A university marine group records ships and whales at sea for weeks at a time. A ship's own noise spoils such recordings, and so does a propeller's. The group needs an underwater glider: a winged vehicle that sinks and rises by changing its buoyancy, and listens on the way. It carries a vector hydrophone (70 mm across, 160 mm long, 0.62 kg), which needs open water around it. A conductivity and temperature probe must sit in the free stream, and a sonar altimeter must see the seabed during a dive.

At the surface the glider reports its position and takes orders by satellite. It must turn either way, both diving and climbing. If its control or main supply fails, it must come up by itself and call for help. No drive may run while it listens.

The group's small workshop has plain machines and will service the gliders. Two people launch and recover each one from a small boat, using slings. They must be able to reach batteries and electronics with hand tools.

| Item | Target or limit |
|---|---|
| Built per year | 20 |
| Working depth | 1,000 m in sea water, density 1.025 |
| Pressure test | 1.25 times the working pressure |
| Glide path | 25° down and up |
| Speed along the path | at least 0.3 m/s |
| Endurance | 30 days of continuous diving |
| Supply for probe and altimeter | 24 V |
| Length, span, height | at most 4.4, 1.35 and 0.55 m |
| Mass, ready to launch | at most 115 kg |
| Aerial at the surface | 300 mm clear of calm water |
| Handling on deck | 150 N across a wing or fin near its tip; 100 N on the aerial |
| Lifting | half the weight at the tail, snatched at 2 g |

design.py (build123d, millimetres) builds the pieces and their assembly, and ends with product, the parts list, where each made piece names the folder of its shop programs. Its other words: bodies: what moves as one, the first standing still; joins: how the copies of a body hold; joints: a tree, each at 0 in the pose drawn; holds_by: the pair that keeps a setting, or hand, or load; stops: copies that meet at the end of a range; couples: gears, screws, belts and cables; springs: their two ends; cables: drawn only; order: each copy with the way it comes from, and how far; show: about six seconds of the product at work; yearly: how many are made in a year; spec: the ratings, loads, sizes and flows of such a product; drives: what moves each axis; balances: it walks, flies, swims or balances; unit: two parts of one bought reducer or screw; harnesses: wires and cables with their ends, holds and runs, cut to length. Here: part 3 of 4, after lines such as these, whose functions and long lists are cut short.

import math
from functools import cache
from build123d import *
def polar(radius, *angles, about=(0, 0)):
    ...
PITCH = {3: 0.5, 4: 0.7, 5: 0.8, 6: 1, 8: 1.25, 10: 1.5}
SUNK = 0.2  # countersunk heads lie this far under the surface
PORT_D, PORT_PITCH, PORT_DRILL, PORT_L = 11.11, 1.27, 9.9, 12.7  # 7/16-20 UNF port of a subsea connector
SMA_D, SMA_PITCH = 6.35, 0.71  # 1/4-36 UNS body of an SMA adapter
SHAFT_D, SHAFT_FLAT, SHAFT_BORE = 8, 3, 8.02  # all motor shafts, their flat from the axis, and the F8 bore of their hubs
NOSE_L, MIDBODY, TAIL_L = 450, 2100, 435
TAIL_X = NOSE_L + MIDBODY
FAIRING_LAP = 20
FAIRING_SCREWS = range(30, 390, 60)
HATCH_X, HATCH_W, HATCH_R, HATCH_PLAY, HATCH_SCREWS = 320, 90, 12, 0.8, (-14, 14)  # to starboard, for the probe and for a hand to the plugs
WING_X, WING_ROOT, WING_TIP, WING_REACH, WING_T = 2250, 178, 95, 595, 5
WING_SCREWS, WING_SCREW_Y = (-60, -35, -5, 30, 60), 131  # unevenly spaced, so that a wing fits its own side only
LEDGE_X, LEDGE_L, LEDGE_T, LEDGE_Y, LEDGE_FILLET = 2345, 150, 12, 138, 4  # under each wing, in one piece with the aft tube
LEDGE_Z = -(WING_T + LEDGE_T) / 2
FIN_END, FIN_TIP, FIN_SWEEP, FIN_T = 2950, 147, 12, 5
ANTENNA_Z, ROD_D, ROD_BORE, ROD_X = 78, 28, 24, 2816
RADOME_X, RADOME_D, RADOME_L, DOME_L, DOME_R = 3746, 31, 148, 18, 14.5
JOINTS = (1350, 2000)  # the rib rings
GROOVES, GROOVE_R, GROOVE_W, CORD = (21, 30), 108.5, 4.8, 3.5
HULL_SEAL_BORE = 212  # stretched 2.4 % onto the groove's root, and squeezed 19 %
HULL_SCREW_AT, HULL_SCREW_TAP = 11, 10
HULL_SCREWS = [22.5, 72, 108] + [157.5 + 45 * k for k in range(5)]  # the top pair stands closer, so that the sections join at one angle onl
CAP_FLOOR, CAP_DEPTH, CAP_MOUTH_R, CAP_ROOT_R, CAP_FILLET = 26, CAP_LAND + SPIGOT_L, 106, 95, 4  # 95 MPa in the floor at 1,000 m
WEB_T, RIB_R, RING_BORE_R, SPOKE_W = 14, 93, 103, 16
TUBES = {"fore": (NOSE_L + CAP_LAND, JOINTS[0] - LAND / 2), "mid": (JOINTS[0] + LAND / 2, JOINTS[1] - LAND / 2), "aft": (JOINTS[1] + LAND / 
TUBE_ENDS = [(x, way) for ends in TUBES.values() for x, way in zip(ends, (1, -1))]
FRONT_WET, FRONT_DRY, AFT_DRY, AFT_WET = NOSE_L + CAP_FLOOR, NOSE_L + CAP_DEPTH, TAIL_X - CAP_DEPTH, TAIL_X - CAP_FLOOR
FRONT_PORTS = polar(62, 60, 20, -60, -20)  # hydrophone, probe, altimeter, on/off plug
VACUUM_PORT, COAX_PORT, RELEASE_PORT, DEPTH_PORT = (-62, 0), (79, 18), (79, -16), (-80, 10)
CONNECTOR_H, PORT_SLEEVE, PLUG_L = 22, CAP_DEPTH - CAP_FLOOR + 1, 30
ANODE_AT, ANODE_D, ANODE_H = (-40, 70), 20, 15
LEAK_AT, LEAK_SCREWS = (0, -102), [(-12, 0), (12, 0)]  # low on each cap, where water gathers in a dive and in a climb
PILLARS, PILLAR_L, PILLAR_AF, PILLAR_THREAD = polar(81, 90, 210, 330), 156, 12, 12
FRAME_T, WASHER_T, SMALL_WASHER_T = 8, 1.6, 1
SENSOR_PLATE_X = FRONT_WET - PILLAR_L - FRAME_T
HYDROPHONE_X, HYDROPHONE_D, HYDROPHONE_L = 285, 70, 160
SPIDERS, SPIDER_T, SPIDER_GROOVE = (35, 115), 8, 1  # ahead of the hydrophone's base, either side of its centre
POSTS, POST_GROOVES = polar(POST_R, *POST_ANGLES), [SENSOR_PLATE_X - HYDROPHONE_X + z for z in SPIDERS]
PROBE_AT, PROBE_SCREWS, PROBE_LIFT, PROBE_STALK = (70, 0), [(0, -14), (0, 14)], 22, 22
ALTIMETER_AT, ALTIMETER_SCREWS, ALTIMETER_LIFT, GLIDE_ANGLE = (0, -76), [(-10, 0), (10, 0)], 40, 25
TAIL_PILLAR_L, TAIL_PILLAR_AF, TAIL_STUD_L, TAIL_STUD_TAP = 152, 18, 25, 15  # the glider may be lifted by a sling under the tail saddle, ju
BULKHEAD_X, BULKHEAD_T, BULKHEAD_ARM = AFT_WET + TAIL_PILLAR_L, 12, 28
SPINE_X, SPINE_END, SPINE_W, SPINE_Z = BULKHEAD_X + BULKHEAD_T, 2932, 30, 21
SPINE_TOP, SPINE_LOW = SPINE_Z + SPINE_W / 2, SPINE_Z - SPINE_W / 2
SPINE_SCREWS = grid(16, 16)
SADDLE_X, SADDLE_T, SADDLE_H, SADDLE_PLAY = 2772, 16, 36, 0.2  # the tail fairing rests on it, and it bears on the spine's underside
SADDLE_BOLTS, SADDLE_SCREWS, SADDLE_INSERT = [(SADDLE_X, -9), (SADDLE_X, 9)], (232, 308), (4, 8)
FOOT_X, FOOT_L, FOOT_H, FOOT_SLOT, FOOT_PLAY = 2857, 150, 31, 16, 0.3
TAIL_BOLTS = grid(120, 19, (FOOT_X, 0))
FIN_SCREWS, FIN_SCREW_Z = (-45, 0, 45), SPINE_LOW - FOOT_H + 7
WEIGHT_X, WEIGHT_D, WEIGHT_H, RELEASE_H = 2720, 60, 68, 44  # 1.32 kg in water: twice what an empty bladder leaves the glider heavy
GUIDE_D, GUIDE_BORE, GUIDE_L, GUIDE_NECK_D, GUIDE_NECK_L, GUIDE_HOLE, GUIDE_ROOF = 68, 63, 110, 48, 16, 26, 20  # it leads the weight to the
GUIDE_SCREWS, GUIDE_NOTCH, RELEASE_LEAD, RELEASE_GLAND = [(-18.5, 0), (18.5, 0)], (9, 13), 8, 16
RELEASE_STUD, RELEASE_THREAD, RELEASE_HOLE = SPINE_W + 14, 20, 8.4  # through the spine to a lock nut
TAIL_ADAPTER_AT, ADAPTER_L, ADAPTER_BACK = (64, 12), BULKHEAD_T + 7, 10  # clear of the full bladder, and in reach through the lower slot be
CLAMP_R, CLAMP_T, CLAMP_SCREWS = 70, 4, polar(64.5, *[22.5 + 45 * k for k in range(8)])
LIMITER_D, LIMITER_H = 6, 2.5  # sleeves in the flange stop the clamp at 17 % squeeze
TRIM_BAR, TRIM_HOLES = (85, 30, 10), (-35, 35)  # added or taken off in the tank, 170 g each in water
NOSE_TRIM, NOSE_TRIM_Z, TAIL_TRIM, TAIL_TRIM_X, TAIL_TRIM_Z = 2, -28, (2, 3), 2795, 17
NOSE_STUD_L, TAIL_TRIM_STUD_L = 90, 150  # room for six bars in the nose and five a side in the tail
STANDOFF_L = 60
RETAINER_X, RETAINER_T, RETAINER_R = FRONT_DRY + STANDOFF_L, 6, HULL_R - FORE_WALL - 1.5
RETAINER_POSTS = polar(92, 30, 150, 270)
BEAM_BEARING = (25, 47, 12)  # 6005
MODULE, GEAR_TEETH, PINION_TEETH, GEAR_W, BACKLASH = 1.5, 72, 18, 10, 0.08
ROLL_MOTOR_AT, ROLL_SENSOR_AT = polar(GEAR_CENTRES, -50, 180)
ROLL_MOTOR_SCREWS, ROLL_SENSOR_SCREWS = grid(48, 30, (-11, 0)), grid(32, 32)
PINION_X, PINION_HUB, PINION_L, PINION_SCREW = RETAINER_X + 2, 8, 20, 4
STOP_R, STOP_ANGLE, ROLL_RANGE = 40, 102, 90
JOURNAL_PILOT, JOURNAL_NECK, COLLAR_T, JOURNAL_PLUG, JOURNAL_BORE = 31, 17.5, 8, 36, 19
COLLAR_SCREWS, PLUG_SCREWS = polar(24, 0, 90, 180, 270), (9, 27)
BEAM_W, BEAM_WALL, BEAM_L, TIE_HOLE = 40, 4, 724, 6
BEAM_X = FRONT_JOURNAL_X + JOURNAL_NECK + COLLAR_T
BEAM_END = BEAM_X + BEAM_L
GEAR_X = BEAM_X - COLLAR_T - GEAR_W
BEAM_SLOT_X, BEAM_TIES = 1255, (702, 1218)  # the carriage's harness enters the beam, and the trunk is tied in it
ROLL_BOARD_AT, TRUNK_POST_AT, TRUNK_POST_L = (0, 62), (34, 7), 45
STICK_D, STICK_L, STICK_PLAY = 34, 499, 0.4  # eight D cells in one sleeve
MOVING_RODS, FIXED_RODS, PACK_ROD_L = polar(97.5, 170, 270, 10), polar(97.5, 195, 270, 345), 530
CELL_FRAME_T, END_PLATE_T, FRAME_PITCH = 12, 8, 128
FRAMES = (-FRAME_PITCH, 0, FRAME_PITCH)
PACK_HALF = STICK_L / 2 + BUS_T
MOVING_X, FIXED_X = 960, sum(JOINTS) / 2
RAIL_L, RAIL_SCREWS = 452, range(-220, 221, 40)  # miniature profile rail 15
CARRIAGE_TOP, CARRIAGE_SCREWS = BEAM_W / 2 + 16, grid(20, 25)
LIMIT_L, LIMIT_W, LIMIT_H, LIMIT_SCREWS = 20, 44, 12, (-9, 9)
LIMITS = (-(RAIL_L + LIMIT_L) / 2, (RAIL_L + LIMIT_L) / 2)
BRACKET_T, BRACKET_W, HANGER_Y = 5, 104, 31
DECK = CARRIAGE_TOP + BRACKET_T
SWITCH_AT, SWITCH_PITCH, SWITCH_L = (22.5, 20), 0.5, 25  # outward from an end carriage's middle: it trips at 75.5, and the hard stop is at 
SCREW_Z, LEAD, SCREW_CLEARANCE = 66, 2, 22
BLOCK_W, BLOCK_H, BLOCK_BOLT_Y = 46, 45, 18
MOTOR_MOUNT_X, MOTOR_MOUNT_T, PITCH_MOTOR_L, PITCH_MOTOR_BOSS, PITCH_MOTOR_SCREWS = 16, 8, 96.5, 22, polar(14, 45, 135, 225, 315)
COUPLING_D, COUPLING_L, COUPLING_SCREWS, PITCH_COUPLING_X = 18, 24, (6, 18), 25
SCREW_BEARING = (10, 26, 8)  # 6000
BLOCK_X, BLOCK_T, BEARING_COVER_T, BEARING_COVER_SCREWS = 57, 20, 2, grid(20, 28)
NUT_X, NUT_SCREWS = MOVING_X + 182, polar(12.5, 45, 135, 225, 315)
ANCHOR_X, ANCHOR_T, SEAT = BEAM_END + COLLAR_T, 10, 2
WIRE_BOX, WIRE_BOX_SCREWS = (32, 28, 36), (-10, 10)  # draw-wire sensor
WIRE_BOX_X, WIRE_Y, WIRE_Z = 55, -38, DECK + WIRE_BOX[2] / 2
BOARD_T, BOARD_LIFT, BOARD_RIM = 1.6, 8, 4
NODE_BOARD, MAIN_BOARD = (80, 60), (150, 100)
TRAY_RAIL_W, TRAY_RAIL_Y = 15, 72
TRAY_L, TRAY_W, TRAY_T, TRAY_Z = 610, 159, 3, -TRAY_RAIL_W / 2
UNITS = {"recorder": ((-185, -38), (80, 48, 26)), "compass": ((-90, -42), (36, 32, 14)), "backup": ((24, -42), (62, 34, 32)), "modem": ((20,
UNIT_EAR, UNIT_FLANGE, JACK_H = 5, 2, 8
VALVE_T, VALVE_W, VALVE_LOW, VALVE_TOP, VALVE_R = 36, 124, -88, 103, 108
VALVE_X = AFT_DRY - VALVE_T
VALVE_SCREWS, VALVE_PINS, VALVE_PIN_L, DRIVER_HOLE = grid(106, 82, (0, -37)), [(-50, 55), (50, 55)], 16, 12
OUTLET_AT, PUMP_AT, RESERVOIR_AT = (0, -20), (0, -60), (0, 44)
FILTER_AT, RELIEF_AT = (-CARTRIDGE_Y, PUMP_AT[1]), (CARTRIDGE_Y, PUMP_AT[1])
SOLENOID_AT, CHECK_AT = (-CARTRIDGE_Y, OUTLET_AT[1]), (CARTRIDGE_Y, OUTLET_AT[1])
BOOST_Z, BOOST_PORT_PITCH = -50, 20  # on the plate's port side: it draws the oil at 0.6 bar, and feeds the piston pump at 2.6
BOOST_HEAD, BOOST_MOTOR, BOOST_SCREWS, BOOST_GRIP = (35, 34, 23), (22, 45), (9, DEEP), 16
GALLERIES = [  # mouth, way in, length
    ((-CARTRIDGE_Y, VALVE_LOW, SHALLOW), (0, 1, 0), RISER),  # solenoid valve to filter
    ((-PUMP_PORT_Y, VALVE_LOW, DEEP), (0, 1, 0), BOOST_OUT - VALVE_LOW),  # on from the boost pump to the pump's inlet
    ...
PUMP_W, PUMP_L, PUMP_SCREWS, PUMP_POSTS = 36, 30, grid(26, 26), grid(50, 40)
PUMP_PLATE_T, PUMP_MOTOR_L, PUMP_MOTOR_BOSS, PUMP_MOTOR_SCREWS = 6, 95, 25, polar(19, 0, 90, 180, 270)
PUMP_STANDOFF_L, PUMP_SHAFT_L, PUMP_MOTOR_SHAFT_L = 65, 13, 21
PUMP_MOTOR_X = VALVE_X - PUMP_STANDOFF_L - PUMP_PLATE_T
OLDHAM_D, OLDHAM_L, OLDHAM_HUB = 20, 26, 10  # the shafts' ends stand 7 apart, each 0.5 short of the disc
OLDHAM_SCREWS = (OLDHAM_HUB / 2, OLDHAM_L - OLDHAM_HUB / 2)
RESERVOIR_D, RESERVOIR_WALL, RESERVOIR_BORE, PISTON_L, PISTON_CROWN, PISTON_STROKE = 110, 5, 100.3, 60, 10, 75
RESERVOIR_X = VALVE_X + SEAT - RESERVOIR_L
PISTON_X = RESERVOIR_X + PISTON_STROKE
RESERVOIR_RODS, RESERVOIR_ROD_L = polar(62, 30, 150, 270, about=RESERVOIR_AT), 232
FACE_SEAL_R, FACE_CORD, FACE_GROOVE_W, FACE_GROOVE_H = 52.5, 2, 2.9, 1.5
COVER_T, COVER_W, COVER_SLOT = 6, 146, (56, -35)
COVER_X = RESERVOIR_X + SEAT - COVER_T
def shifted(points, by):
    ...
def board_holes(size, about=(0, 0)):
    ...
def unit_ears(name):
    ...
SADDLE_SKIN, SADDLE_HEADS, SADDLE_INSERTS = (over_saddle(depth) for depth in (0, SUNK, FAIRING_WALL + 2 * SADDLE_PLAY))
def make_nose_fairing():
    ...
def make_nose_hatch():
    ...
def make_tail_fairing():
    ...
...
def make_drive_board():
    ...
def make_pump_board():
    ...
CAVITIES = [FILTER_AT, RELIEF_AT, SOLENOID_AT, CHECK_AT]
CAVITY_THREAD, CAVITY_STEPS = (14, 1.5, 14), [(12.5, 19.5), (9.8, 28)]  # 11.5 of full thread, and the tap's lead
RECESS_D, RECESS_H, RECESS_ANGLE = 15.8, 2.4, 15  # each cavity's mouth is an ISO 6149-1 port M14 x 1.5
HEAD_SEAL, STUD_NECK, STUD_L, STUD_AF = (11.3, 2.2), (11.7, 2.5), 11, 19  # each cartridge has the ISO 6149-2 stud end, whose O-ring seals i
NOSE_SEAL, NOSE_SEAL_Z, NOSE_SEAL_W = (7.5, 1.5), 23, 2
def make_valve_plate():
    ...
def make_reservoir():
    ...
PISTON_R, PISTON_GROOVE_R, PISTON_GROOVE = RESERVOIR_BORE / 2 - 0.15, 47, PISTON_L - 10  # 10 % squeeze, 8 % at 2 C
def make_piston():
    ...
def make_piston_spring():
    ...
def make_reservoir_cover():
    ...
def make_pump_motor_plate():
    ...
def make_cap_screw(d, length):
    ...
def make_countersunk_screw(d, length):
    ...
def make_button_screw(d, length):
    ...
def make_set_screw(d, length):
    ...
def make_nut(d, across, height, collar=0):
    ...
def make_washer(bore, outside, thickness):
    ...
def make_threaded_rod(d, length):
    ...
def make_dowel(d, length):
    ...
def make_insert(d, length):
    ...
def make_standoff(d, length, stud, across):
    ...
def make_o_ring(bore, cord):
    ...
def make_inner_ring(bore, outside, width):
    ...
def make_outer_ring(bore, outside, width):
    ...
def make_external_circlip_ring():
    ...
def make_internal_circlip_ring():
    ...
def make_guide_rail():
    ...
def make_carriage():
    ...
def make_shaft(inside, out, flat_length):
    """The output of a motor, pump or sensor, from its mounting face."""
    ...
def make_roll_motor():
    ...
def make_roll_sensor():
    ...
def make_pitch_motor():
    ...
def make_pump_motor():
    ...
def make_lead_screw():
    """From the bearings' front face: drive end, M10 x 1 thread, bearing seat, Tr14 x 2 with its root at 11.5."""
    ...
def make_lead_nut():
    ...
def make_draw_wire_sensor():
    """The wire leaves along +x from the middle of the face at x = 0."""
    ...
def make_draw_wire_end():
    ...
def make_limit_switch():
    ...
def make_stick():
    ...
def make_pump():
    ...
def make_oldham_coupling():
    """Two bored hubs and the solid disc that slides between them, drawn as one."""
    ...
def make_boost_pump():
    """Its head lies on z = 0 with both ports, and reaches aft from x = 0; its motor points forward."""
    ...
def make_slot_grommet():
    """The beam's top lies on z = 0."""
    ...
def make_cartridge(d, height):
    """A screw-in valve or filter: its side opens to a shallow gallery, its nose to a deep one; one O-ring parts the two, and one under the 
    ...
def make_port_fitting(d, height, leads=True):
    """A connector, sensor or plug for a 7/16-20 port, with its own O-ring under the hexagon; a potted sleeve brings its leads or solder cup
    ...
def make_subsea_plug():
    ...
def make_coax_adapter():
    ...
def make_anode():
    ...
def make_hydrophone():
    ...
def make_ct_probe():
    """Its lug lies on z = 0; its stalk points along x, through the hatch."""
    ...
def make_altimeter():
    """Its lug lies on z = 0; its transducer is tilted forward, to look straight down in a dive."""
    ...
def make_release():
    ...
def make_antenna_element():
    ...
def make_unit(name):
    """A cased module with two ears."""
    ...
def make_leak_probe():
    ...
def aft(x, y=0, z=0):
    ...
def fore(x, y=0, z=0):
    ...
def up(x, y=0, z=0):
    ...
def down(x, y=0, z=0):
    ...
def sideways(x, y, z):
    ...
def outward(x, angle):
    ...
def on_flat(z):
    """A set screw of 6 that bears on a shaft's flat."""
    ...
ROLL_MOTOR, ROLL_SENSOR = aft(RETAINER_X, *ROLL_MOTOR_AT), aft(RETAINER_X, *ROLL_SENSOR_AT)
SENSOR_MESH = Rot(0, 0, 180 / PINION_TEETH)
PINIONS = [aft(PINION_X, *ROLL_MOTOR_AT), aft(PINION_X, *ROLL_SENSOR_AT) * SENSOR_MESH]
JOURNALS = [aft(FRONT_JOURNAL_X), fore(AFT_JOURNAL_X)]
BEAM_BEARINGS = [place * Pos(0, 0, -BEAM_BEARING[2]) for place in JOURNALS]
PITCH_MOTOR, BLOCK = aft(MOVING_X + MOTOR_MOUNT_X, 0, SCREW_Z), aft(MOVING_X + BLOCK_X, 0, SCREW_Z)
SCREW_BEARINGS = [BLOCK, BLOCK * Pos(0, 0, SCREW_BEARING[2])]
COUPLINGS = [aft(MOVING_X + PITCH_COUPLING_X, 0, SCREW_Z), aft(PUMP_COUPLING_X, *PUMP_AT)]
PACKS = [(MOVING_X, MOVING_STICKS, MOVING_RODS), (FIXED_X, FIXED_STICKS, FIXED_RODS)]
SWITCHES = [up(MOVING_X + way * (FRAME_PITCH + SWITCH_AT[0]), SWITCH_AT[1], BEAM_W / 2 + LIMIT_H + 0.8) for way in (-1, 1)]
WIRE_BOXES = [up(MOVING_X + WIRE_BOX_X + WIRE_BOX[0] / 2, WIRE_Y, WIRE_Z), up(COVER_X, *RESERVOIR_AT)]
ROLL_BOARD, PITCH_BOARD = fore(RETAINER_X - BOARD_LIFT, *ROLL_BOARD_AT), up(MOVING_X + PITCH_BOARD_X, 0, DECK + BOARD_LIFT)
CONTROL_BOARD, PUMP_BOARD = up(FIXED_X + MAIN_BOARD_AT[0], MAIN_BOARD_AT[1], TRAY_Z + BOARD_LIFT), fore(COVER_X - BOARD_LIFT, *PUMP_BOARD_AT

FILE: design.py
BOARD_POSTS = [place * Pos(*p) for place, size in ((ROLL_BOARD, NODE_BOARD), (PITCH_BOARD, NODE_BOARD), (CONTROL_BOARD, MAIN_BOARD), (PUMP_BOARD, NODE_BOARD)) for p in board_holes(size)]
PUMP_MOTOR, PUMP = aft(PUMP_MOTOR_X, *PUMP_AT), fore(VALVE_X - PUMP_L, *PUMP_AT) * Rot(0, 0, 180)
TRIM_STACKS = [(aft(SENSOR_PLATE_X + FRAME_T, 0, NOSE_TRIM_Z), NOSE_TRIM), *[(sideways(TAIL_TRIM_X, side * SPINE_W / 2, TAIL_TRIM_Z), count) for side, count in zip((-1, 1), TAIL_TRIM)]]
TRIM_WASHERS = [fore(SENSOR_PLATE_X, y, NOSE_TRIM_Z) for y in TRIM_HOLES]
TRIM_NUTS = [place * Pos(x, 0, count * TRIM_BAR[2]) for place, count in TRIM_STACKS for x in TRIM_HOLES] + [place * Pos(0, 0, WASHER_T) for place in TRIM_WASHERS]
PILLAR_ENDS, TAIL_PILLAR_ENDS = [fore(SENSOR_PLATE_X, *p) for p in PILLARS], [aft(SPINE_X, *p) for p in PILLARS]
POST_WASHERS = [aft(SENSOR_PLATE_X + FRAME_T, *p) for p in POSTS]
SENSOR_WASHERS = [fore(SENSOR_PLATE_X, *p) for p in shifted(PROBE_SCREWS, PROBE_AT) + shifted(ALTIMETER_SCREWS, ALTIMETER_AT)]
SADDLE_WASHERS = [down(*p, SPINE_LOW - SADDLE_H) for p in SADDLE_BOLTS]
BOOST_PUMP = sideways(VALVE_X, -VALVE_W / 2, BOOST_Z)
CLAMP_X = AFT_WET + LIMITER_H
ANODES = [fore(FRONT_WET, *ANODE_AT), aft(AFT_WET, *ANODE_AT)]
WING_BOLTS = [(LEDGE_X + x, side * WING_SCREW_Y) for side in (-1, 1) for x in WING_SCREWS]
LEAK_PROBES = [aft(FRONT_DRY, *LEAK_AT), fore(AFT_DRY, *LEAK_AT)]


def on_tray(x, y, z=0):
    return up(FIXED_X + x, y, TRAY_Z + z)


def copies(piece, places):
    return [place * piece for place in places]


if __name__ == "__main__":
    assembly = Compound(children=[
        aft(NOSE_L) * make_front_cap(),  # Front cap-1
        aft(TUBES["fore"][0]) * make_fore_tube(),  # Fore tube-1
        aft(TUBES["mid"][0]) * make_mid_tube(),  # Mid tube-1
        aft(TUBES["aft"][0]) * make_aft_tube(),  # Aft tube-1
        *copies(make_rib_ring(), [aft(JOINTS[0]), fore(JOINTS[1])]),  # Rib ring
        aft(TAIL_X) * make_aft_cap(),  # Aft cap-1
        *copies(make_o_ring(2 * GROOVE_R, CORD), [aft(x + way * (g + GROOVE_W / 2)) for x, way in TUBE_ENDS for g in GROOVES]),  # Hull O-ring
        *copies(make_countersunk_screw(5, 16), [outward(x + way * HULL_SCREW_AT, a) for x, way in TUBE_ENDS for a in HULL_SCREWS]),  # Hull screw
        *copies(make_port_fitting(12, CONNECTOR_H), [*[fore(FRONT_WET, *p) for p in FRONT_PORTS], aft(AFT_WET, *RELEASE_PORT)]),  # Bulkhead connector
        fore(FRONT_WET - CONNECTOR_H, *FRONT_PORTS[3]) * make_subsea_plug(),  # Switch plug-1
        *copies(make_subsea_plug(), [*[fore(FRONT_WET - CONNECTOR_H, *p) for p in FRONT_PORTS[:3]], aft(AFT_WET + CONNECTOR_H, *RELEASE_PORT)]),  # Cable plug
        fore(FRONT_WET, *VACUUM_PORT) * make_port_fitting(14, 14, False),  # Vacuum plug-1
        aft(AFT_WET, *COAX_PORT) * make_port_fitting(SMA_D, CONNECTOR_H),  # Coax feedthrough-1
        aft(AFT_WET, *DEPTH_PORT) * make_port_fitting(16, 26),  # Depth sensor-1
        *copies(make_anode(), ANODES),  # Anode
        *copies(make_cap_screw(6, 20), [place * Pos(0, 0, ANODE_H) for place in ANODES]),  # Anode screw
        *copies(make_leak_probe(), LEAK_PROBES),  # Leak probe
        *copies(make_cap_screw(3, 8), [place * Pos(*p, 3) for place in LEAK_PROBES for p in LEAK_SCREWS]),  # Probe screw

        up(0) * make_nose_fairing(),  # Nose fairing-1
        up(TAIL_X) * make_tail_fairing(),  # Tail fairing-1
        *copies(make_countersunk_screw(4, 12), [outward(x, a) for x in (NOSE_L - FAIRING_LAP / 2, TAIL_X + FAIRING_LAP / 2) for a in FAIRING_SCREWS]),  # Fairing screw
        up(0) * make_nose_hatch(),  # Nose hatch-1
        *copies(make_countersunk_screw(4, 12), [outward(NOSE_L - FAIRING_LAP / 2, a) for a in HATCH_SCREWS]),  # Hatch screw
        up(WING_X) * make_port_wing(),  # Port wing-1
        up(WING_X) * make_starboard_wing(),  # Starboard wing-1
        *copies(make_countersunk_screw(5, 25), [up(*p, WING_T / 2 - SUNK) for p in WING_BOLTS]),  # Wing screw

        *copies(make_nut(5, 8, 4.7, 1.5), [down(*p, LEDGE_Z - LEDGE_T / 2) for p in WING_BOLTS]),  # Ledge nut
        up(FIN_END) * Rot(90, 0, 0) * make_upper_fin(),  # Upper fin-1
        up(FIN_END) * Rot(-90, 0, 0) * make_lower_fin(),  # Lower fin-1
        up(FOOT_X, 0, SPINE_LOW) * make_fin_foot(),  # Fin foot-1
        *copies(make_cap_screw(4, 30), [sideways(FOOT_X + x, SPINE_W / 2, FIN_SCREW_Z) for x in FIN_SCREWS]),  # Fin screw
        up(FIN_END) * make_antenna_socket(),  # Antenna socket-1
        *copies(make_insert(5, 10), [down(*p, SPINE_TOP) for p in TAIL_BOLTS]),  # Insert
        *copies(make_washer(5.3, 10, 1), [down(*p, SPINE_LOW - FOOT_H) for p in TAIL_BOLTS] + SADDLE_WASHERS),  # Tail washer
        *copies(make_cap_screw(5, 70), [down(*p, SPINE_LOW - FOOT_H - 1) for p in TAIL_BOLTS]),  # Tail bolt
        aft(ROD_X, 0, ANTENNA_Z) * make_antenna_rod(),  # Antenna rod-1
        aft(RADOME_X, 0, ANTENNA_Z) * make_radome(),  # Radome-1
        aft(RADOME_X + RADOME_L, 0, ANTENNA_Z) * make_radome_cap(),  # Radome cap-1
        aft(RADOME_X + ELEMENT_SEAT, 0, ANTENNA_Z) * make_antenna_element(),  # Antenna element-1

        *copies(make_frame_pillar(), [fore(FRONT_WET, *p) for p in PILLARS]),  # Frame pillar
        *copies(make_washer(6.4, 18, WASHER_T), PILLAR_ENDS + TRIM_WASHERS),  # Large washer
        *copies(make_cap_screw(6, 20), [place * Pos(0, 0, WASHER_T) for place in PILLAR_ENDS]),  # Pillar screw
        aft(SENSOR_PLATE_X) * make_sensor_plate(),  # Sensor plate-1
        *copies(make_cage_post(), [fore(SENSOR_PLATE_X, *p) for p in POSTS]),  # Cage post
        *copies(make_washer(4.3, 12, SMALL_WASHER_T), POST_WASHERS + SENSOR_WASHERS),  # Plate washer
        *copies(make_cap_screw(4, 16), [place * Pos(0, 0, SMALL_WASHER_T) for place in POST_WASHERS]),  # Post screw
        *copies(make_hydrophone_spider(), [aft(HYDROPHONE_X - z - SPIDER_T / 2) for z in SPIDERS]),  # Hydrophone spider
        fore(HYDROPHONE_X) * make_hydrophone(),  # Hydrophone-1
        aft(SENSOR_PLATE_X + FRAME_T, *PROBE_AT) * make_ct_probe(),  # CT probe-1
        aft(SENSOR_PLATE_X + FRAME_T, *ALTIMETER_AT) * make_altimeter(),  # Altimeter-1
        *copies(make_cap_screw(4, 16), [place * Pos(0, 0, SMALL_WASHER_T) for place in SENSOR_WASHERS]),  # Sensor screw
        *copies(make_set_screw(10, TAIL_STUD_L), [aft(AFT_WET + TAIL_STUD_L / 2, *p) for p in PILLARS]),  # Pillar stud
        *copies(make_tail_pillar(), [aft(AFT_WET, *p) for p in PILLARS]),  # Tail pillar
        aft(BULKHEAD_X) * make_tail_bulkhead(),  # Tail bulkhead-1
        *copies(make_washer(8.4, 16, WASHER_T), TAIL_PILLAR_ENDS),  # Bulkhead washer
        *copies(make_cap_screw(8, 30), [place * Pos(0, 0, WASHER_T) for place in TAIL_PILLAR_ENDS]),  # Bulkhead screw
        up(SPINE_X, 0, SPINE_Z) * make_tail_spine(),  # Tail spine-1
        *copies(make_countersunk_screw(5, 25), [fore(BULKHEAD_X + SUNK, *p) for p in shifted(SPINE_SCREWS, (0, SPINE_Z))]),  # Spine screw
        up(WEIGHT_X, 0, SPINE_LOW) * make_release(),  # Release-1
        up(WEIGHT_X, 0, SPINE_TOP) * make_washer(8.4, 16, WASHER_T),  # Release washer-1
        up(WEIGHT_X, 0, SPINE_TOP + WASHER_T) * make_nut(8, 13, 6.8, 2.4),  # Release nut-1
        up(TAIL_X) * make_tail_saddle(),  # Tail saddle-1
        *copies(make_cap_screw(5, 50), [place * Pos(0, 0, SMALL_WASHER_T) for place in SADDLE_WASHERS]),  # Saddle bolt
        *copies(make_insert(*SADDLE_INSERT), [up(TAIL_X) * place for place in SADDLE_INSERTS]),  # Saddle insert
        *copies(make_countersunk_screw(4, 12), [up(TAIL_X) * place for place in SADDLE_HEADS]),  # Saddle screw
        up(WEIGHT_X, 0, SPINE_LOW) * make_weight_guide(),  # Weight guide-1
        *copies(make_cap_screw(4, 30), [down(*p, SPINE_LOW - GUIDE_ROOF) for p in shifted(GUIDE_SCREWS, (WEIGHT_X, 0))]),  # Guide screw
        up(WEIGHT_X, 0, SPINE_LOW - RELEASE_H) * make_ejector_spring(),  # Ejector spring-1
        up(WEIGHT_X, 0, SPINE_LOW - RELEASE_H) * make_drop_weight(),  # Drop weight-1
        fore(BULKHEAD_X, *TAIL_ADAPTER_AT) * make_coax_adapter(),  # Coax adapter-1
        *copies(make_trim_bar(), [place * Pos(0, 0, k * TRIM_BAR[2]) for place, count in TRIM_STACKS for k in range(count)]),  # Trim bar
        *copies(make_threaded_rod(6, NOSE_STUD_L), [place * Pos(0, 0, 11) for place in TRIM_WASHERS]),  # Nose trim stud
        *copies(make_threaded_rod(6, TAIL_TRIM_STUD_L), [sideways(TAIL_TRIM_X + x, TAIL_TRIM_STUD_L / 2, TAIL_TRIM_Z) for x in TRIM_HOLES]),  # Tail trim stud
        *copies(make_nut(6, 10, 5.2, 1.8), TRIM_NUTS),  # Trim nut

        *copies(make_standoff(6, STANDOFF_L, 10, 10), [aft(FRONT_DRY, *p) for p in RETAINER_POSTS]),  # Long standoff
        aft(RETAINER_X) * make_retaining_ring(),  # Retaining ring-1
        *copies(make_button_screw(6, 16), [aft(RETAINER_X + RETAINER_T, *p) for p in RETAINER_POSTS]),  # Standoff screw
        *copies(make_outer_ring(*BEAM_BEARING), BEAM_BEARINGS),  # Beam bearing outer
        *copies(make_inner_ring(*BEAM_BEARING), BEAM_BEARINGS),  # Beam bearing inner
        fore(RETAINER_X + BORE_CLIP_Z - 0.05) * make_internal_circlip_ring(),  # Bore circlip-1
        *copies(make_external_circlip_ring(), [place * Pos(0, 0, -1.25) for place in BEAM_BEARINGS]),  # Shaft circlip
        ROLL_MOTOR * make_roll_motor(),  # Roll motor-1
        ROLL_MOTOR * make_shaft(29.9, 15, 12),  # Roll motor shaft-1
        *copies(make_button_screw(4, 10), [ROLL_MOTOR * Pos(*p, RETAINER_T) for p in ROLL_MOTOR_SCREWS]),  # Roll motor screw
        ROLL_SENSOR * make_roll_sensor(),  # Roll sensor-1
        ROLL_SENSOR * SENSOR_MESH * make_shaft(14.9, 20, 17),  # Roll sensor shaft-1
        *copies(make_cap_screw(3, 8), [fore(RETAINER_X - 3, *p) for p in shifted(ROLL_SENSOR_SCREWS, ROLL_SENSOR_AT)]),  # Roll sensor screw
        *copies(make_pinion(), PINIONS),  # Pinion
        *copies(make_set_screw(4, 6), [place * on_flat(PINION_SCREW) for place in PINIONS]),  # Set screw
        aft(GEAR_X) * make_roll_gear(),  # Roll gear-1
        *copies(make_dowel(6, 10), [*[aft(RETAINER_X, *p) for p in polar(STOP_R, 90 - STOP_ANGLE, 90 + STOP_ANGLE)], aft(GEAR_X - 4, 0, STOP_R)]),  # Stop pin
        up(BEAM_X) * make_beam(),  # Beam-1
        *copies(make_journal(), JOURNALS),  # Journal
        *copies(make_journal_liner(), [place * mouth for place in JOURNALS for mouth in (Pos(0, 0, -JOURNAL_END), Pos(0, 0, COLLAR_END + JOURNAL_PLUG) * Rot(180, 0, 0))]),  # Journal liner
        up(BEAM_SLOT_X, 0, BEAM_W / 2) * make_slot_grommet(),  # Slot grommet-1
        *copies(make_cap_screw(4, 16), [place * Pos(*p, COLLAR_END) for place in JOURNALS for p in COLLAR_SCREWS]),  # Collar screw
        *copies(make_button_screw(4, 10), [sideways(x, side * BEAM_W / 2, 0) for side in (-1, 1) for s in PLUG_SCREWS for x in (BEAM_X + s, BEAM_END - s)]),  # Beam screw
        fore(RETAINER_X, *TRUNK_POST_AT) * make_standoff(4, TRUNK_POST_L, 6, 7),  # Tie post-1

        up(MOVING_X, 0, BEAM_W / 2) * make_guide_rail(),  # Guide rail-1
        *copies(make_carriage(), [up(MOVING_X + x, 0, BEAM_W / 2) for x in FRAMES]),  # Carriage
        *copies(make_cap_screw(3, 10), [up(MOVING_X + x, 0, BEAM_W / 2 + 5.5) for x in RAIL_SCREWS]),  # Rail screw
        *copies(make_limit_block(), [up(MOVING_X + x, 0, BEAM_W / 2) for x in LIMITS]),  # Limit block
        *copies(make_countersunk_screw(4, 16), [up(MOVING_X + x, y, BEAM_W / 2 + LIMIT_H - SUNK) for x in LIMITS for y in LIMIT_SCREWS]),  # Limit screw
        up(MOVING_X - FRAME_PITCH, 0, CARRIAGE_TOP) * make_front_bracket(),  # Front bracket-1
        up(MOVING_X, 0, CARRIAGE_TOP) * make_drive_bracket(),  # Drive bracket-1
        up(MOVING_X + FRAME_PITCH, 0, CARRIAGE_TOP) * make_aft_bracket(),  # Aft bracket-1
        *copies(make_cap_screw(3, 8), [up(MOVING_X + x + u, v, DECK) for x in FRAMES for u, v in CARRIAGE_SCREWS]),  # Carriage screw
        *copies(make_cap_screw(5, 16), [up(MOVING_X + x, y, DECK) for x in FRAMES for y in (-HANGER_Y, HANGER_Y)]),  # Hanger screw
        *copies(make_limit_switch(), SWITCHES),  # Limit switch
        PITCH_MOTOR * make_motor_mount(),  # Motor mount-1
        PITCH_MOTOR * make_pitch_motor(),  # Pitch motor-1
        PITCH_MOTOR * make_shaft(14.9, 20, 15),  # Pitch motor shaft-1
        *copies(make_cap_screw(3, 12), [PITCH_MOTOR * Pos(*p, MOTOR_MOUNT_T) for p in PITCH_MOTOR_SCREWS]),  # Pitch motor screw
        COUPLINGS[0] * make_coupling(),  # Coupling-1
        *copies(make_set_screw(4, 6), [place * on_flat(z) for place, screws in zip(COUPLINGS, (COUPLING_SCREWS, OLDHAM_SCREWS)) for z in screws]),  # Set screw
        BLOCK * make_bearing_block(),  # Bearing block-1
        *copies(make_outer_ring(*SCREW_BEARING), SCREW_BEARINGS),  # Screw bearing outer
        *copies(make_inner_ring(*SCREW_BEARING), SCREW_BEARINGS),  # Screw bearing inner
        BLOCK * Pos(0, 0, -BEARING_COVER_T) * make_bearing_cover(),  # Bearing cover-1
        *copies(make_cap_screw(3, 8), [BLOCK * Pos(*p, -BEARING_COVER_T) * Rot(180, 0, 0) for p in BEARING_COVER_SCREWS]),  # Cover screw
        *copies(make_cap_screw(4, 50), [up(MOVING_X + x, y, DECK + BLOCK_H) for x, y in BLOCK_BOLTS]),  # Block bolt
        BLOCK * make_lead_screw(),  # Lead screw-1
        BLOCK * Rot(180, 0, 0) * make_nut(10, 16, 5, 1.2),  # Bearing nut-1
        aft(NUT_X, 0, SCREW_Z) * make_lead_nut(),  # Lead nut-1
        aft(NUT_X, 0, SCREW_Z) * make_screw_sleeve(),  # Screw sleeve-1
        *copies(make_cap_screw(3, 12), [fore(NUT_X - 5, y, SCREW_Z + z) for y, z in NUT_SCREWS]),  # Flange screw
        aft(ANCHOR_X) * make_anchor_arm(),  # Anchor arm-1
        *copies(make_cap_screw(3, 16), [aft(ANCHOR_X + ANCHOR_T, y, SCREW_Z + z) for y, z in NUT_SCREWS]),  # Anchor screw
        *copies(make_draw_wire_sensor(), WIRE_BOXES),  # Draw-wire sensor
        *copies(make_cap_screw(3, 10), [down(MOVING_X + WIRE_BOX_X + x, WIRE_Y, CARRIAGE_TOP) for x in WIRE_BOX_SCREWS]),  # Draw-wire screw
        *copies(make_cap_screw(3, 10), [aft(COVER_X + COVER_T, 0, RESERVOIR_AT[1] + z) for z in WIRE_BOX_SCREWS]),  # Draw-wire screw
        *copies(make_draw_wire_end(), [fore(ANCHOR_X, WIRE_Y, WIRE_Z), fore(PISTON_X + PISTON_L - PISTON_CROWN, *RESERVOIR_AT)]),  # Draw-wire end

        *copies(make_stick(), [aft(x - STICK_L / 2, *p) for x, sticks, _ in PACKS for p in sticks]),  # Battery stick
        *copies(make_moving_cell_frame(), [aft(MOVING_X + x - CELL_FRAME_T / 2) for x in FRAMES]),  # Moving cell frame
        *copies(make_moving_bus_plate(), [aft(MOVING_X + x) for x in (-PACK_HALF, STICK_L / 2)]),  # Moving bus plate
        *copies(make_moving_end_plate(), [aft(MOVING_X + x) for x in (-PACK_HALF - END_PLATE_T, PACK_HALF)]),  # Moving end plate
        *copies(make_fixed_cell_frame(), [aft(FIXED_X + x - CELL_FRAME_T / 2) for x in FRAMES]),  # Fixed cell frame
        *copies(make_fixed_bus_plate(), [aft(FIXED_X + x) for x in (-PACK_HALF, STICK_L / 2)]),  # Fixed bus plate
        *copies(make_fixed_end_plate(), [aft(FIXED_X + x) for x in (-PACK_HALF - END_PLATE_T, PACK_HALF)]),  # Fixed end plate
        *copies(make_pack_spacer(), [aft(x - PACK_HALF + k * FRAME_PITCH, *p) for x, _, rods in PACKS for k in range(4) for p in rods]),  # Pack spacer
        *copies(make_threaded_rod(5, PACK_ROD_L), [aft(x + PACK_ROD_L / 2, *p) for x, _, rods in PACKS for p in rods]),  # Pack rod
        *copies(make_nut(5, 8, 4.7, 1.5), [place(x + way * (PACK_HALF + END_PLATE_T), *p) for x, _, rods in PACKS for place, way in ((fore, -1), (aft, 1)) for p in rods]),  # Lock nut

        *copies(make_tray_rail(), [up(FIXED_X, y) for y in (-TRAY_RAIL_Y, TRAY_RAIL_Y)]),  # Tray rail
        *copies(make_countersunk_screw(6, 25), [place(x, y) for place, x in ((fore, JOINTS[0] - WEB_T / 2 + SUNK), (aft, JOINTS[1] + WEB_T / 2 - SUNK)) for y in (-TRAY_RAIL_Y, TRAY_RAIL_Y)]),  # Ring screw
        on_tray(0, 0, -TRAY_T) * make_tray(),  # Tray-1
        *copies(make_cap_screw(5, 30), [on_tray(x, y, TRAY_RAIL_W) for x in FRAMES for y in (-TRAY_RAIL_Y, TRAY_RAIL_Y)]),  # Tray screw
        on_tray(*UNITS["recorder"][0]) * make_unit("recorder"),  # Acoustic recorder-1
        on_tray(*UNITS["compass"][0]) * make_unit("compass"),  # Compass-1
        on_tray(*UNITS["backup"][0]) * make_unit("backup"),  # Backup battery-1
        on_tray(*UNITS["modem"][0]) * make_unit("modem"),  # Satellite modem-1
        *copies(make_cap_screw(3, 5), [on_tray(*p, UNIT_FLANGE) for name in UNITS for p in unit_ears(name)]),  # Unit screw
        *copies(make_drive_board(), [ROLL_BOARD, PITCH_BOARD]),  # Drive board
        CONTROL_BOARD * make_main_board(),  # Main board-1
        PUMP_BOARD * make_pump_board(),  # Pump board-1
        *copies(make_standoff(3, BOARD_LIFT, 6, 5.5), [place * Pos(0, 0, -BOARD_LIFT) for place in BOARD_POSTS]),  # Board standoff
        *copies(make_cap_screw(3, 6), [place * Pos(0, 0, BOARD_T) for place in BOARD_POSTS]),  # Board screw

        aft(VALVE_X) * make_valve_plate(),  # Valve plate-1
        *copies(make_set_screw(8, 8), [aft(VALVE_X) * Plane(mouth, z_dir=-Vector(way)).location for mouth, way, _ in GALLERIES]),  # Gallery plug
        *copies(make_cap_screw(6, 50), [fore(VALVE_X, *p) for p in VALVE_SCREWS]),  # Valve plate screw
        *copies(make_dowel(6, VALVE_PIN_L), [aft(AFT_DRY - VALVE_PIN_L / 2, *p) for p in VALVE_PINS]),  # Valve plate pin
        aft(AFT_DRY - FACE_GROOVE_H + FACE_CORD / 2, *OUTLET_AT) * make_o_ring(10, FACE_CORD),  # Port O-ring-1
        fore(VALVE_X, *FILTER_AT) * make_cartridge(22, 48),  # Oil filter-1
        fore(VALVE_X, *RELIEF_AT) * make_cartridge(13, 20),  # Relief valve-1
        fore(VALVE_X, *CHECK_AT) * make_cartridge(14, 3),  # Check valve-1
        fore(VALVE_X, *SOLENOID_AT) * make_cartridge(28, 40),  # Solenoid valve-1
        *copies(make_o_ring(*NOSE_SEAL), [aft(VALVE_X + NOSE_SEAL_Z, *p) for p in CAVITIES]),  # Cartridge O-ring
        *copies(make_o_ring(*HEAD_SEAL), [aft(VALVE_X + RECESS_H / 2, *p) for p in CAVITIES]),  # Head O-ring
        BOOST_PUMP * make_boost_pump(),  # Boost pump-1
        *copies(make_cap_screw(4, 25), [BOOST_PUMP * Pos(x, 0, BOOST_GRIP) for x in BOOST_SCREWS]),  # Boost pump screw
        PUMP * make_pump(),  # Pump-1
        PUMP * make_shaft(14.9, PUMP_SHAFT_L, 11),  # Pump shaft-1
        COUPLINGS[1] * make_oldham_coupling(),  # Pump coupling-1
        *copies(make_cap_screw(4, 40), [PUMP * Pos(*p) for p in PUMP_SCREWS]),  # Pump screw
        *copies(make_standoff(6, PUMP_STANDOFF_L, 10, 10), [fore(VALVE_X, *p) for p in shifted(PUMP_POSTS, PUMP_AT)]),  # Pump standoff
        PUMP_MOTOR * make_pump_motor_plate(),  # Pump motor plate-1
        *copies(make_button_screw(6, 16), [fore(PUMP_MOTOR_X, *p) for p in shifted(PUMP_POSTS, PUMP_AT)]),  # Standoff screw
        PUMP_MOTOR * make_pump_motor(),  # Pump motor-1
        PUMP_MOTOR * make_shaft(14.9, PUMP_MOTOR_SHAFT_L, 12),  # Pump motor shaft-1
        *copies(make_cap_screw(4, 12), [PUMP_MOTOR * Pos(*p, PUMP_PLATE_T) for p in PUMP_MOTOR_SCREWS]),  # Pump motor screw
        aft(VALVE_X + SEAT + FACE_GROOVE_H - FACE_CORD / 2, *RESERVOIR_AT) * make_o_ring(2 * FACE_SEAL_R - FACE_CORD, FACE_CORD),  # Reservoir O-ring-1
        aft(RESERVOIR_X, *RESERVOIR_AT) * make_reservoir(),  # Reservoir-1
        aft(PISTON_X, *RESERVOIR_AT) * make_piston(),  # Piston-1
        aft(PISTON_X + PISTON_GROOVE + GROOVE_W / 2, *RESERVOIR_AT) * make_o_ring(94, CORD),  # Piston O-ring-1
        aft(RESERVOIR_X, *RESERVOIR_AT) * make_piston_spring(),  # Piston spring-1
        aft(COVER_X) * make_reservoir_cover(),  # Reservoir cover-1
        *copies(make_threaded_rod(5, RESERVOIR_ROD_L), [aft(VALVE_X + 10, *p) for p in RESERVOIR_RODS]),  # Reservoir rod
        *copies(make_nut(5, 8, 4.7, 1.5), [fore(COVER_X, *p) for p in RESERVOIR_RODS]),  # Lock nut
        aft(AFT_WET) * make_bladder(),  # Bladder-1
        *copies(make_washer(4.3, LIMITER_D, LIMITER_H), [aft(AFT_WET, *p) for p in CLAMP_SCREWS]),  # Clamp sleeve
        aft(CLAMP_X) * make_bladder_clamp(),  # Bladder clamp-1
        *copies(make_cap_screw(4, 16), [aft(CLAMP_X + CLAMP_T, *p) for p in CLAMP_SCREWS]),  # Clamp screw
    ])


# ---- The product
FORE, AFT, PORT, STARBOARD, BELOW, ABOVE = [-1, 0, 0], [1, 0, 0], [0, -1, 0], [0, 1, 0], [0, 0, -1], [0, 0, 1]
ALUMINIUM, ACETAL, STAINLESS = "aluminium 6061-T6", "acetal (POM)", "stainless steel 316"
YELLOW, ANODISED = "#f8e500 paint", "dark grey anodised aluminium"


def n(piece, first, last=None):
    """The names of a run of copies."""
    return [f"{piece}-{k}" for k in range(first, (last or first) + 1)]


def one(*pieces):
    return [f"{piece}-1" for piece in pieces]


def made(material, finish, *names):
    return {name: {"folder": name.lower().replace(" ", "_"), "material": material, "finish": finish} for name in names}


def standard(size, *names, **more):
    return {name: {"bought": size, **more} for name in names}


def wetted(size, *names, finish="stainless steel"):
    return standard(size, *names, material=STAINLESS, finish=finish)


def bought(name, material, finish, grams, *threads, **more):
    return {"bought": name, "material": material, "finish": finish, "grams": grams, **({"threads": [t for some in threads for t in some]} if threads else {}), **more}


def thread(male, d, z0, z1, points=((0, 0),), pitch=None):
    return [{"male": male, "d": d, "pitch": pitch or PITCH[d], "from": [*p, z0], "to": [*p, z1]} for p in points]


def put(names, way=None, travel=40, **more):
    return {"put": [names] if isinstance(names, str) else names, **({"from": way, "travel": travel} if way else {}), **more}


def group(name, *steps):
    return {"group": name, "steps": list(steps)}


def pack_steps(kind, k, sticks):
    """Frames and spacers are strung on the rods, the sticks slid in and spot-welded to the bus plates, and the end plates drawn up.
    A spent pack is exchanged whole, by six screws and its plug."""
    spacers = lambda bay: n("Pack spacer", 12 * k + 3 * bay + 1, 12 * k + 3 * bay + 3)
    steps = [put(f"{kind} cell frame-2"), put(n("Pack rod", 3 * k + 1, 3 * k + 3), AFT, 300)]
    for way, inner, frame, outer in ((FORE, 1, 1, 0), (AFT, 2, 3, 3)):
        steps += [put(spacers(inner), way, 280), put(f"{kind} cell frame-{frame}", way, 160), put(spacers(outer), way, 150)]
    steps += [put(sticks, AFT, 530), put(f"{kind} bus plate-1", FORE), put(f"{kind} bus plate-2", AFT)]
    for end, way in enumerate((FORE, AFT)):
        steps += [put(f"{kind} end plate-{end + 1}", way), put(n("Lock nut", 6 * k + 3 * end + 1, 6 * k + 3 * end + 3), way)]
    return steps


def board_steps(board, k, way):
    return [put(n("Board standoff", 4 * k + 1, 4 * k + 4), way, 60), put(board, way, 60), put(n("Board screw", 4 * k + 1, 4 * k + 4), way, 60)]


def radial_steps(piece, ring, angles):
    return [put(f"{piece}-{ring * len(angles) + k + 1}", [0, *polar(1, a)[0]], 25) for k, a in enumerate(angles)]


def saddle_steps(piece):
    return [put(f"{piece}-{k}", list(Plane(place).z_dir), 25) for k, place in enumerate(SADDLE_SKIN, 1)]


def trim_steps(stack, way):
    before = sum(count for _, count in TRIM_STACKS[:stack])
    return [put(bar, way, 100) for bar in n("Trim bar", before + 1, before + TRIM_STACKS[stack][1])] + [put(n("Trim nut", 2 * stack + 1, 2 * stack + 2), way, 60)]


def seal_steps(end, way):
    return [put(f"Hull O-ring-{2 * end + k}", way, 70) for k in (1, 2)]


PORT_THREAD = thread(True, PORT_D, 0, -PORT_L, pitch=PORT_PITCH)
CARTRIDGE_THREAD = thread(True, CAVITY_THREAD[0], -STUD_NECK[1], -STUD_L, pitch=CAVITY_THREAD[1])
CARTRIDGES = ("Oil filter", "Relief valve", "Solenoid valve", "Check valve")
RAIL_UNIT = "profile rail and carriage miniature 15, standard, 452 long, 4.61 kN"
ROLL_MOTOR_UNIT = "self-locking worm gear motor 5840-31, 24 V, 10 rpm, 3.5 N m"
ROLL_SENSOR_UNIT = "multi-turn absolute angle encoder, 3 turns, 3.3 V ratiometric, flange 40, shaft 8 mm"
PITCH_MOTOR_UNIT = "DC motor with planetary gearhead PG36, 24 V, 110 rpm, 1.5 N m"
SCREW_UNIT = "lead screw Tr14 x 2, rolled, with machined end and flanged bronze nut"
PUMP_UNIT = "micro axial piston pump 0.15 ml a turn, 200 bar, manifold mounted with port seals"
PUMP_MOTOR_UNIT = "brushed DC motor 52 mm, 24 V 95 W, 3000 rpm, 0.3 N m"

PIECES = {
    **made("HDPE", "#f8e500 plastic", "Nose fairing", "Tail fairing"),
    **made(ALUMINIUM, YELLOW, "Fore tube", "Mid tube", "Aft tube", "Rib ring", "Front cap", "Aft cap", "Port wing", "Starboard wing", "Upper fin", "Lower fin", "Antenna rod"),
    **made("ASA", YELLOW, "Radome", "Radome cap"),
    **made("PA12", YELLOW, "Antenna socket", "Nose hatch"),
    **made("PA12", "grey plastic", "Tail saddle"),
    **made(ALUMINIUM, ANODISED, "Frame pillar", "Cage post", "Tail pillar", "Tail bulkhead", "Tail spine", "Reservoir"),
    **made(ALUMINIUM, "aluminium", "Retaining ring", "Beam", "Journal", "Front bracket", "Drive bracket", "Aft bracket", "Motor mount", "Bearing block", "Bearing cover",
           "Screw sleeve", "Anchor arm", "Tray rail", "Tray", "Valve plate", "Reservoir cover", "Pump motor plate"),
    **made(ACETAL, "black plastic", "Fin foot", "Sensor plate", "Weight guide", "Moving cell frame", "Moving end plate", "Fixed cell frame", "Fixed end plate"),

    **made(ACETAL, "white plastic", "Piston", "Pack spacer", "Journal liner"),
    **made(STAINLESS, "stainless steel", "Trim bar", "Drop weight", "Bladder clamp", "Ejector spring"),
    **made("steel C45", "blackened steel", "Roll gear", "Pinion", "Coupling", "Limit block"),
    **made("nickel silver", "nickel silver", "Moving bus plate", "Fixed bus plate"),
    **made("rubber NBR", "black rubber", "Bladder"),
    **made("silicone", "black rubber", "Hydrophone spider"),
    **made("stainless steel 304", "stainless steel", "Piston spring"),
    **made("FR4", "green", "Main board", "Drive board", "Pump board"),

    **wetted("ISO10642 M5x16", "Hull screw", finish=YELLOW),
    **wetted("ISO10642 M4x12", "Fairing screw", "Hatch screw", "Saddle screw", finish=YELLOW),
    **wetted("ISO10642 M5x25", "Wing screw", finish=YELLOW),
    **wetted("ISO10642 M5x25", "Spine screw"),
    **wetted("ISO4762 M4x16", "Sensor screw", "Post screw", "Clamp screw"),
    **wetted("ISO4762 M4x30", "Guide screw", "Fin screw"),
    **wetted("ISO4762 M5x50", "Saddle bolt"),
    **wetted("ISO4762 M5x70", "Tail bolt"),
    **wetted("ISO4762 M6x20", "Anode screw", "Pillar screw"),
    **wetted("ISO4762 M8x30", "Bulkhead screw"),
    **wetted(f"ISO4026 M10x{TAIL_STUD_L}", "Pillar stud"),
    **wetted(f"ROD M6x{NOSE_STUD_L}", "Nose trim stud"),
    **wetted(f"ROD M6x{TAIL_TRIM_STUD_L}", "Tail trim stud"),
    **wetted("ISO7040 M5", "Ledge nut"),
    **wetted("ISO7040 M6", "Trim nut"),
    **wetted("ISO7040 M8", "Release nut"),
    **wetted("ISO7089 M5", "Tail washer"),
    **wetted("ISO7089 M8", "Bulkhead washer", "Release washer"),
    **wetted("INSERT M4x8", "Saddle insert"),
    **wetted("INSERT M5x10", "Insert"),
    **standard("ISO4762 M3x5", "Unit screw"),
    **standard("ISO4762 M3x6", "Board screw"),
    **standard("ISO4762 M3x8", "Roll sensor screw", "Carriage screw", "Cover screw", "Probe screw"),
    **standard("ISO4762 M3x10", "Rail screw", "Draw-wire screw"),
    **standard("ISO4762 M3x12", "Pitch motor screw", "Flange screw"),
    **standard("ISO4762 M3x16", "Anchor screw"),
    **standard("ISO4762 M4x12", "Pump motor screw"),
    **standard("ISO4762 M4x16", "Collar screw"),
    **standard("ISO4762 M4x25", "Boost pump screw"),
    **standard("ISO4762 M4x40", "Pump screw"),
    **standard("ISO4762 M4x50", "Block bolt"),
    **standard("ISO4762 M5x16", "Hanger screw"),
    **standard("ISO4762 M5x30", "Tray screw"),
    **standard("ISO10642 M6x25", "Ring screw"),
    **standard("ISO4762 M6x50", "Valve plate screw"),
    **standard("ISO7380 M4x10", "Roll motor screw", "Beam screw"),
    **standard("ISO7380 M6x16", "Standoff screw"),
    **standard("ISO10642 M4x16", "Limit screw"),
    **standard("ISO4026 M4x6", "Set screw"),
    **standard("ISO7040 M5", "Lock nut"),
    **standard("ISO2338 6x10", "Stop pin"),
    **standard(f"ISO2338 6x{VALVE_PIN_L}", "Valve plate pin"),
    **standard(f"ROD M5x{PACK_ROD_L}", "Pack rod"),
    **standard(f"ROD M5x{RESERVOIR_ROD_L}", "Reservoir rod"),
    **standard("BEARING 6005", "Beam bearing outer", "Beam bearing inner"),
    **standard("BEARING 6000", "Screw bearing outer", "Screw bearing inner"),
    **standard(f"ORING {HULL_SEAL_BORE}x{CORD}", "Hull O-ring", material="rubber NBR"),  # drawn as it sits, stretched
    **standard("ORING 103x2", "Reservoir O-ring", material="rubber NBR"),
    **standard("ORING 94x3.5", "Piston O-ring", material="rubber NBR"),
    **standard("ORING 10x2", "Port O-ring", material="rubber NBR"),
    **standard("ORING 7.5x1.5", "Cartridge O-ring", material="rubber NBR"),
    **standard("ORING 11.3x2.2", "Head O-ring", material="rubber NBR"),
    "Slot grommet": bought("oval rubber grommet for a 44 x 20 slot, 4 mm panel", "rubber", "black rubber", 2.5),
    "Plate washer": bought("large or penny washer ISO7093 M4, 12 x 1, stainless", STAINLESS, "stainless steel", 0.8),
    "Shaft circlip": bought("shaft circlip DIN 471 25 x 1.2, groove 23.9 x 1.3", "spring steel", "blackened spring steel", 1.838),
    "Bore circlip": bought("bore circlip DIN 472 47 x 1.75, groove 49.5 x 1.85", "spring steel", "blackened spring steel", 6.481),
    "Bearing nut": bought("self-locking bearing lock nut M10 x 1 with spring ring, 16 across flats", "steel", "zinc steel", 6, thread(False, 10, 0, 6.2, pitch=1)),
    "Clamp sleeve": bought("round spacer M4 x 2.5, bore 4.3, outside 6, stainless", STAINLESS, "stainless steel", 0.3),
    "Large washer": bought("large or penny washer ISO7093 M6, 18 x 1.6, stainless", STAINLESS, "stainless steel", 2.8),
    "Board standoff": bought("brass spacer bolt M3 x 8, male-female", "brass", "brass", 1.8, thread(True, 3, 0, -6), thread(False, 3, BOARD_LIFT, 2)),
    "Tie post": bought("brass spacer bolt M4 x 45, male-female", "brass", "brass", 16, thread(True, 4, 0, -6), thread(False, 4, TRUNK_POST_L, TRUNK_POST_L - 8)),
    "Long standoff": bought("brass spacer bolt M6 x 60, male-female", "brass", "brass", 44, thread(True, 6, 0, -10), thread(False, 6, STANDOFF_L, STANDOFF_L - 12)),
    "Pump standoff": bought("aluminium spacer bolt M6 x 65, male-female", "aluminium", "aluminium", 15, thread(True, 6, 0, -10), thread(False, 6, PUMP_STANDOFF_L, PUMP_STANDOFF_L - 12)),
    "Gallery plug": bought("taper screw plug DIN906 M8x1, steel, hexagon socket 4", "steel", "zinc steel", 2.5, thread(True, 8, 0, -8, pitch=1)),

    "Guide rail": bought(RAIL_UNIT, "bearing steel", "ground steel", 480),
    "Carriage": bought(RAIL_UNIT, "bearing steel", "ground steel", 59, thread(False, 3, 16, 12, CARRIAGE_SCREWS)),
    "Roll motor": bought(ROLL_MOTOR_UNIT, "zinc alloy", "zinc alloy", 390, thread(False, 4, 0, -6, ROLL_MOTOR_SCREWS)),
    "Roll motor shaft": bought(ROLL_MOTOR_UNIT, "steel", "steel", 18),
    "Roll sensor": bought(ROLL_SENSOR_UNIT, "aluminium", "blue paint", 60),
    "Roll sensor shaft": bought(ROLL_SENSOR_UNIT, "steel", "steel", 13),
    "Pitch motor": bought(PITCH_MOTOR_UNIT, "steel and zinc", "steel", 397, thread(False, 3, 0, -7, PITCH_MOTOR_SCREWS)),
    "Pitch motor shaft": bought(PITCH_MOTOR_UNIT, "steel C45", "steel", 13),
    "Lead screw": bought(SCREW_UNIT, "steel C45", "steel", 222, thread(True, 10, -7, 1, pitch=1)),
    "Lead nut": bought(SCREW_UNIT, "phosphor bronze", "bronze", 57),
    "Draw-wire sensor": bought("draw-wire position sensor 500 mm, 10k potentiometer", "aluminium", "blue paint", 50, thread(False, 3, -WIRE_BOX[2] / 2, 6 - WIRE_BOX[2] / 2, [(x - WIRE_BOX[0] / 2, 0) for x in WIRE_BOX_SCREWS]),
                               [{"male": False, "d": 3, "pitch": 0.5, "from": [0, 0, z], "to": [-7, 0, z]} for z in WIRE_BOX_SCREWS]),
    "Draw-wire end": bought("swaged wire end with M3 stud", "stainless steel", "stainless steel", 1.5, thread(True, 3, 0, -5)),  # comes on the sensor's wire
    "Limit switch": bought("inductive proximity switch M5 x 0.5 with lock nut, 24 V NPN, 1.5 mm", "stainless steel", "stainless steel", 4, thread(True, 5, 0, 8.2, pitch=SWITCH_PITCH)),
    "Pump": bought(PUMP_UNIT, "steel", "blackened steel", 250),
    "Pump shaft": bought(PUMP_UNIT, "steel", "steel", 11),
    "Pump coupling": bought("Oldham coupling 20 x 26, blind bores 8 x 10, 1.2 N m, takes 1 mm of offset", "aluminium", "aluminium", 15,
                            [{"male": False, "d": 4, "pitch": PITCH[4], "from": [OLDHAM_D / 2, 0, z], "to": [SHAFT_D / 2, 0, z]} for z in OLDHAM_SCREWS]),
    "Boost pump": bought("self-priming micro gear pump with motor, 24 V 7 W, 0.6 l a minute from 0.3 bar absolute, 2 bar bypass, manifold mounted with port seals", "aluminium", "black anodised aluminium", 130),
    "Pump motor": bought(PUMP_MOTOR_UNIT, "steel", "black paint", 900, thread(False, 4, 0, -7, PUMP_MOTOR_SCREWS)),
    "Pump motor shaft": bought(PUMP_MOTOR_UNIT, "steel", "steel", 14),
    "Oil filter": bought("screw-in suction filter 25 micron, pleated, M14 x 1.5", "stainless steel", "stainless steel", 80, CARTRIDGE_THREAD),
    "Relief valve": bought("cartridge relief valve 130 bar, M14 x 1.5", "stainless steel", "stainless steel", 45, CARTRIDGE_THREAD),
    "Check valve": bought("cartridge check valve 250 bar, M14 x 1.5", "stainless steel", "stainless steel", 28, CARTRIDGE_THREAD),
    "Solenoid valve": bought("cartridge solenoid seat valve 2/2, closed at rest, 250 bar, 24 V 12 W, M14 x 1.5", "steel", "black paint", 160, CARTRIDGE_THREAD),
    "Battery stick": bought("sleeved battery stick of 8 lithium manganese dioxide D cells, 24 V 11 Ah, with protection diode, thermal fuse and nickel tabs", "nickel steel", "blue plastic", 960),
    "Bulkhead connector": bought("subsea bulkhead connector M12 8-pin with solder cups and O-ring, 7/16-20, 300 bar", STAINLESS, "stainless steel", 32, PORT_THREAD, thread(True, 12, CONNECTOR_H, 10, pitch=1)),
    "Switch plug": bought("subsea shorting plug M12, pins 1 to 3 bridged, the on/off switch", "PA6-GF30", "green plastic", 12, thread(False, 12, -9, 0, pitch=1)),
    "Cable plug": bought("moulded subsea cable plug M12 8-pin", "rubber CR", "black rubber", 12, thread(False, 12, -9, 0, pitch=1)),  # comes on its cable
    "Vacuum plug": bought("vacuum port with relief valve and O-ring, 7/16-20, 300 bar", STAINLESS, "stainless steel", 28, PORT_THREAD),
    "Coax feedthrough": bought("subsea coaxial bulkhead connector SMA with lead and O-ring, 7/16-20, 300 bar", STAINLESS, "stainless steel", 28, PORT_THREAD),
    "Depth sensor": bought("bulkhead pressure sensor 120 bar, 3.3 V ratiometric, with O-ring, 7/16-20", STAINLESS, "stainless steel", 45, PORT_THREAD),
    "Coax adapter": bought("glass-sealed SMA bulkhead jack on a moulded lead, 1/4-36", STAINLESS, "stainless steel", 6, thread(True, SMA_D, 0, -ADAPTER_L, pitch=SMA_PITCH)),
    "Anode": bought("zinc button anode 20 x 15", "zinc", "zinc", 29),
    "Hydrophone": bought("potted vector hydrophone with preamplifier, 12 V, 1000 m", "polyurethane", "black plastic", 620),
    "CT probe": bought("conductivity and temperature probe, 24 V, RS-232, 1000 m", "titanium", "titanium", 140, thread(False, 4, 0, 10, PROBE_SCREWS)),
    "Altimeter": bought("sonar altimeter 200 kHz, 24 V, RS-232, 1000 m", "aluminium", "black anodised aluminium", 150, thread(False, 4, 0, 10, ALTIMETER_SCREWS)),
    "Release": bought("electrolytic burn-wire ballast release, parts only in sea water, with locating peg and shear-away M6 link, 15 V 1 A", "titanium", "titanium", 62,
                      thread(True, 8, RELEASE_STUD - RELEASE_THREAD, RELEASE_STUD), thread(True, 6, -RELEASE_H, -RELEASE_H - 10)),
    "Antenna element": bought("potted helical antenna, Iridium and GNSS, with coaxial lead", "ABS", "white plastic", 25),
    "Acoustic recorder": bought("four-channel acoustic recorder with CAN and Ethernet, 24 V 1 W", "aluminium", "black anodised aluminium", 160),
    "Compass": bought("tilt-compensated compass module, 5 V, I2C", "ABS", "red plastic", 20),
    "Backup battery": bought("lithium battery 14.4 V 2.4 Ah in a flanged case, with protection fuse", "ABS", "black plastic", 100),
    "Satellite modem": bought("Iridium short-burst modem with GNSS receiver, 5 V 1 A", "aluminium", "black anodised aluminium", 60),
    "Leak probe": bought("two-electrode leak probe, 3.3 V", "ABS", "white plastic", 2),
}
PIECES["Frame pillar"]["threads"] = thread(True, 8, -PILLAR_THREAD, -PILLAR_NECK) + thread(False, 6, PILLAR_L, PILLAR_L - PILLAR_TAP)
PIECES["Front cap"]["threads"] = thread(False, 8, CAP_FLOOR, CAP_FLOOR + PILLAR_TAP, PILLARS)
PIECES["Valve plate"]["threads"] = thread(False, 5, 0, 12, RESERVOIR_RODS)

# Dry threads in metal get threadlocker, wetted ones anti-corrosion paste, gallery plugs sealant and O-rings grease. The closed hull is drawn down to 0.65 bar.
ORDER = [
    group("roll motor", put(one("Roll motor", "Roll motor shaft")), put("Pinion-1", AFT), put("Set screw-1", STARBOARD)),
    group("roll sensor", put(one("Roll sensor", "Roll sensor shaft")), put("Pinion-2", AFT), put("Set screw-2", [0, *polar(1, 180 / PINION_TEETH)[0]])),
    group("roll drive", put("Retaining ring-1"), put(n("Stop pin", 1, 2), AFT), put(one("Beam bearing outer", "Beam bearing inner"), FORE), put("Bore circlip-1", FORE),
          put("@roll motor", FORE), put(n("Roll motor screw", 1, 4), AFT), put("@roll sensor", FORE), put(n("Roll sensor screw", 1, 4), FORE),
          *board_steps("Drive board-1", 0, FORE), put("Tie post-1", FORE, 50)),
    group("front journal", put("Journal-1"), put("Journal liner-1", FORE, 50), put("Journal liner-2", AFT, 50), put("Roll gear-1", FORE), put(n("Collar screw", 1, 4), AFT, 60), put("Stop pin-3", FORE)),
    group("aft journal", put("Journal-2"), put("Journal liner-3", AFT, 50), put("Journal liner-4", FORE, 50), put("Anchor arm-1", AFT), put(n("Collar screw", 5, 8), FORE, 60), put("Draw-wire end-1", FORE, 60),
          put(["Beam bearing outer-2", "Beam bearing inner-2"], AFT), put("Shaft circlip-2", AFT)),
    group("moving battery", *pack_steps("Moving", 0, n("Battery stick", 1, 14))),
    group("drive bracket", put("Drive bracket-1"), put("Draw-wire sensor-1", ABOVE), put(n("Draw-wire screw", 1, 2), BELOW)),
    group("pitch motor", put("Motor mount-1"), put(one("Pitch motor", "Pitch motor shaft"), FORE), put(n("Pitch motor screw", 1, 4), AFT), put("Coupling-1", AFT), put("Set screw-3", STARBOARD)),
    group("sleeve", put("Screw sleeve-1"), put(one("Lead nut", "Lead screw"), FORE, 100), put(n("Flange screw", 1, 4), FORE, 160)),
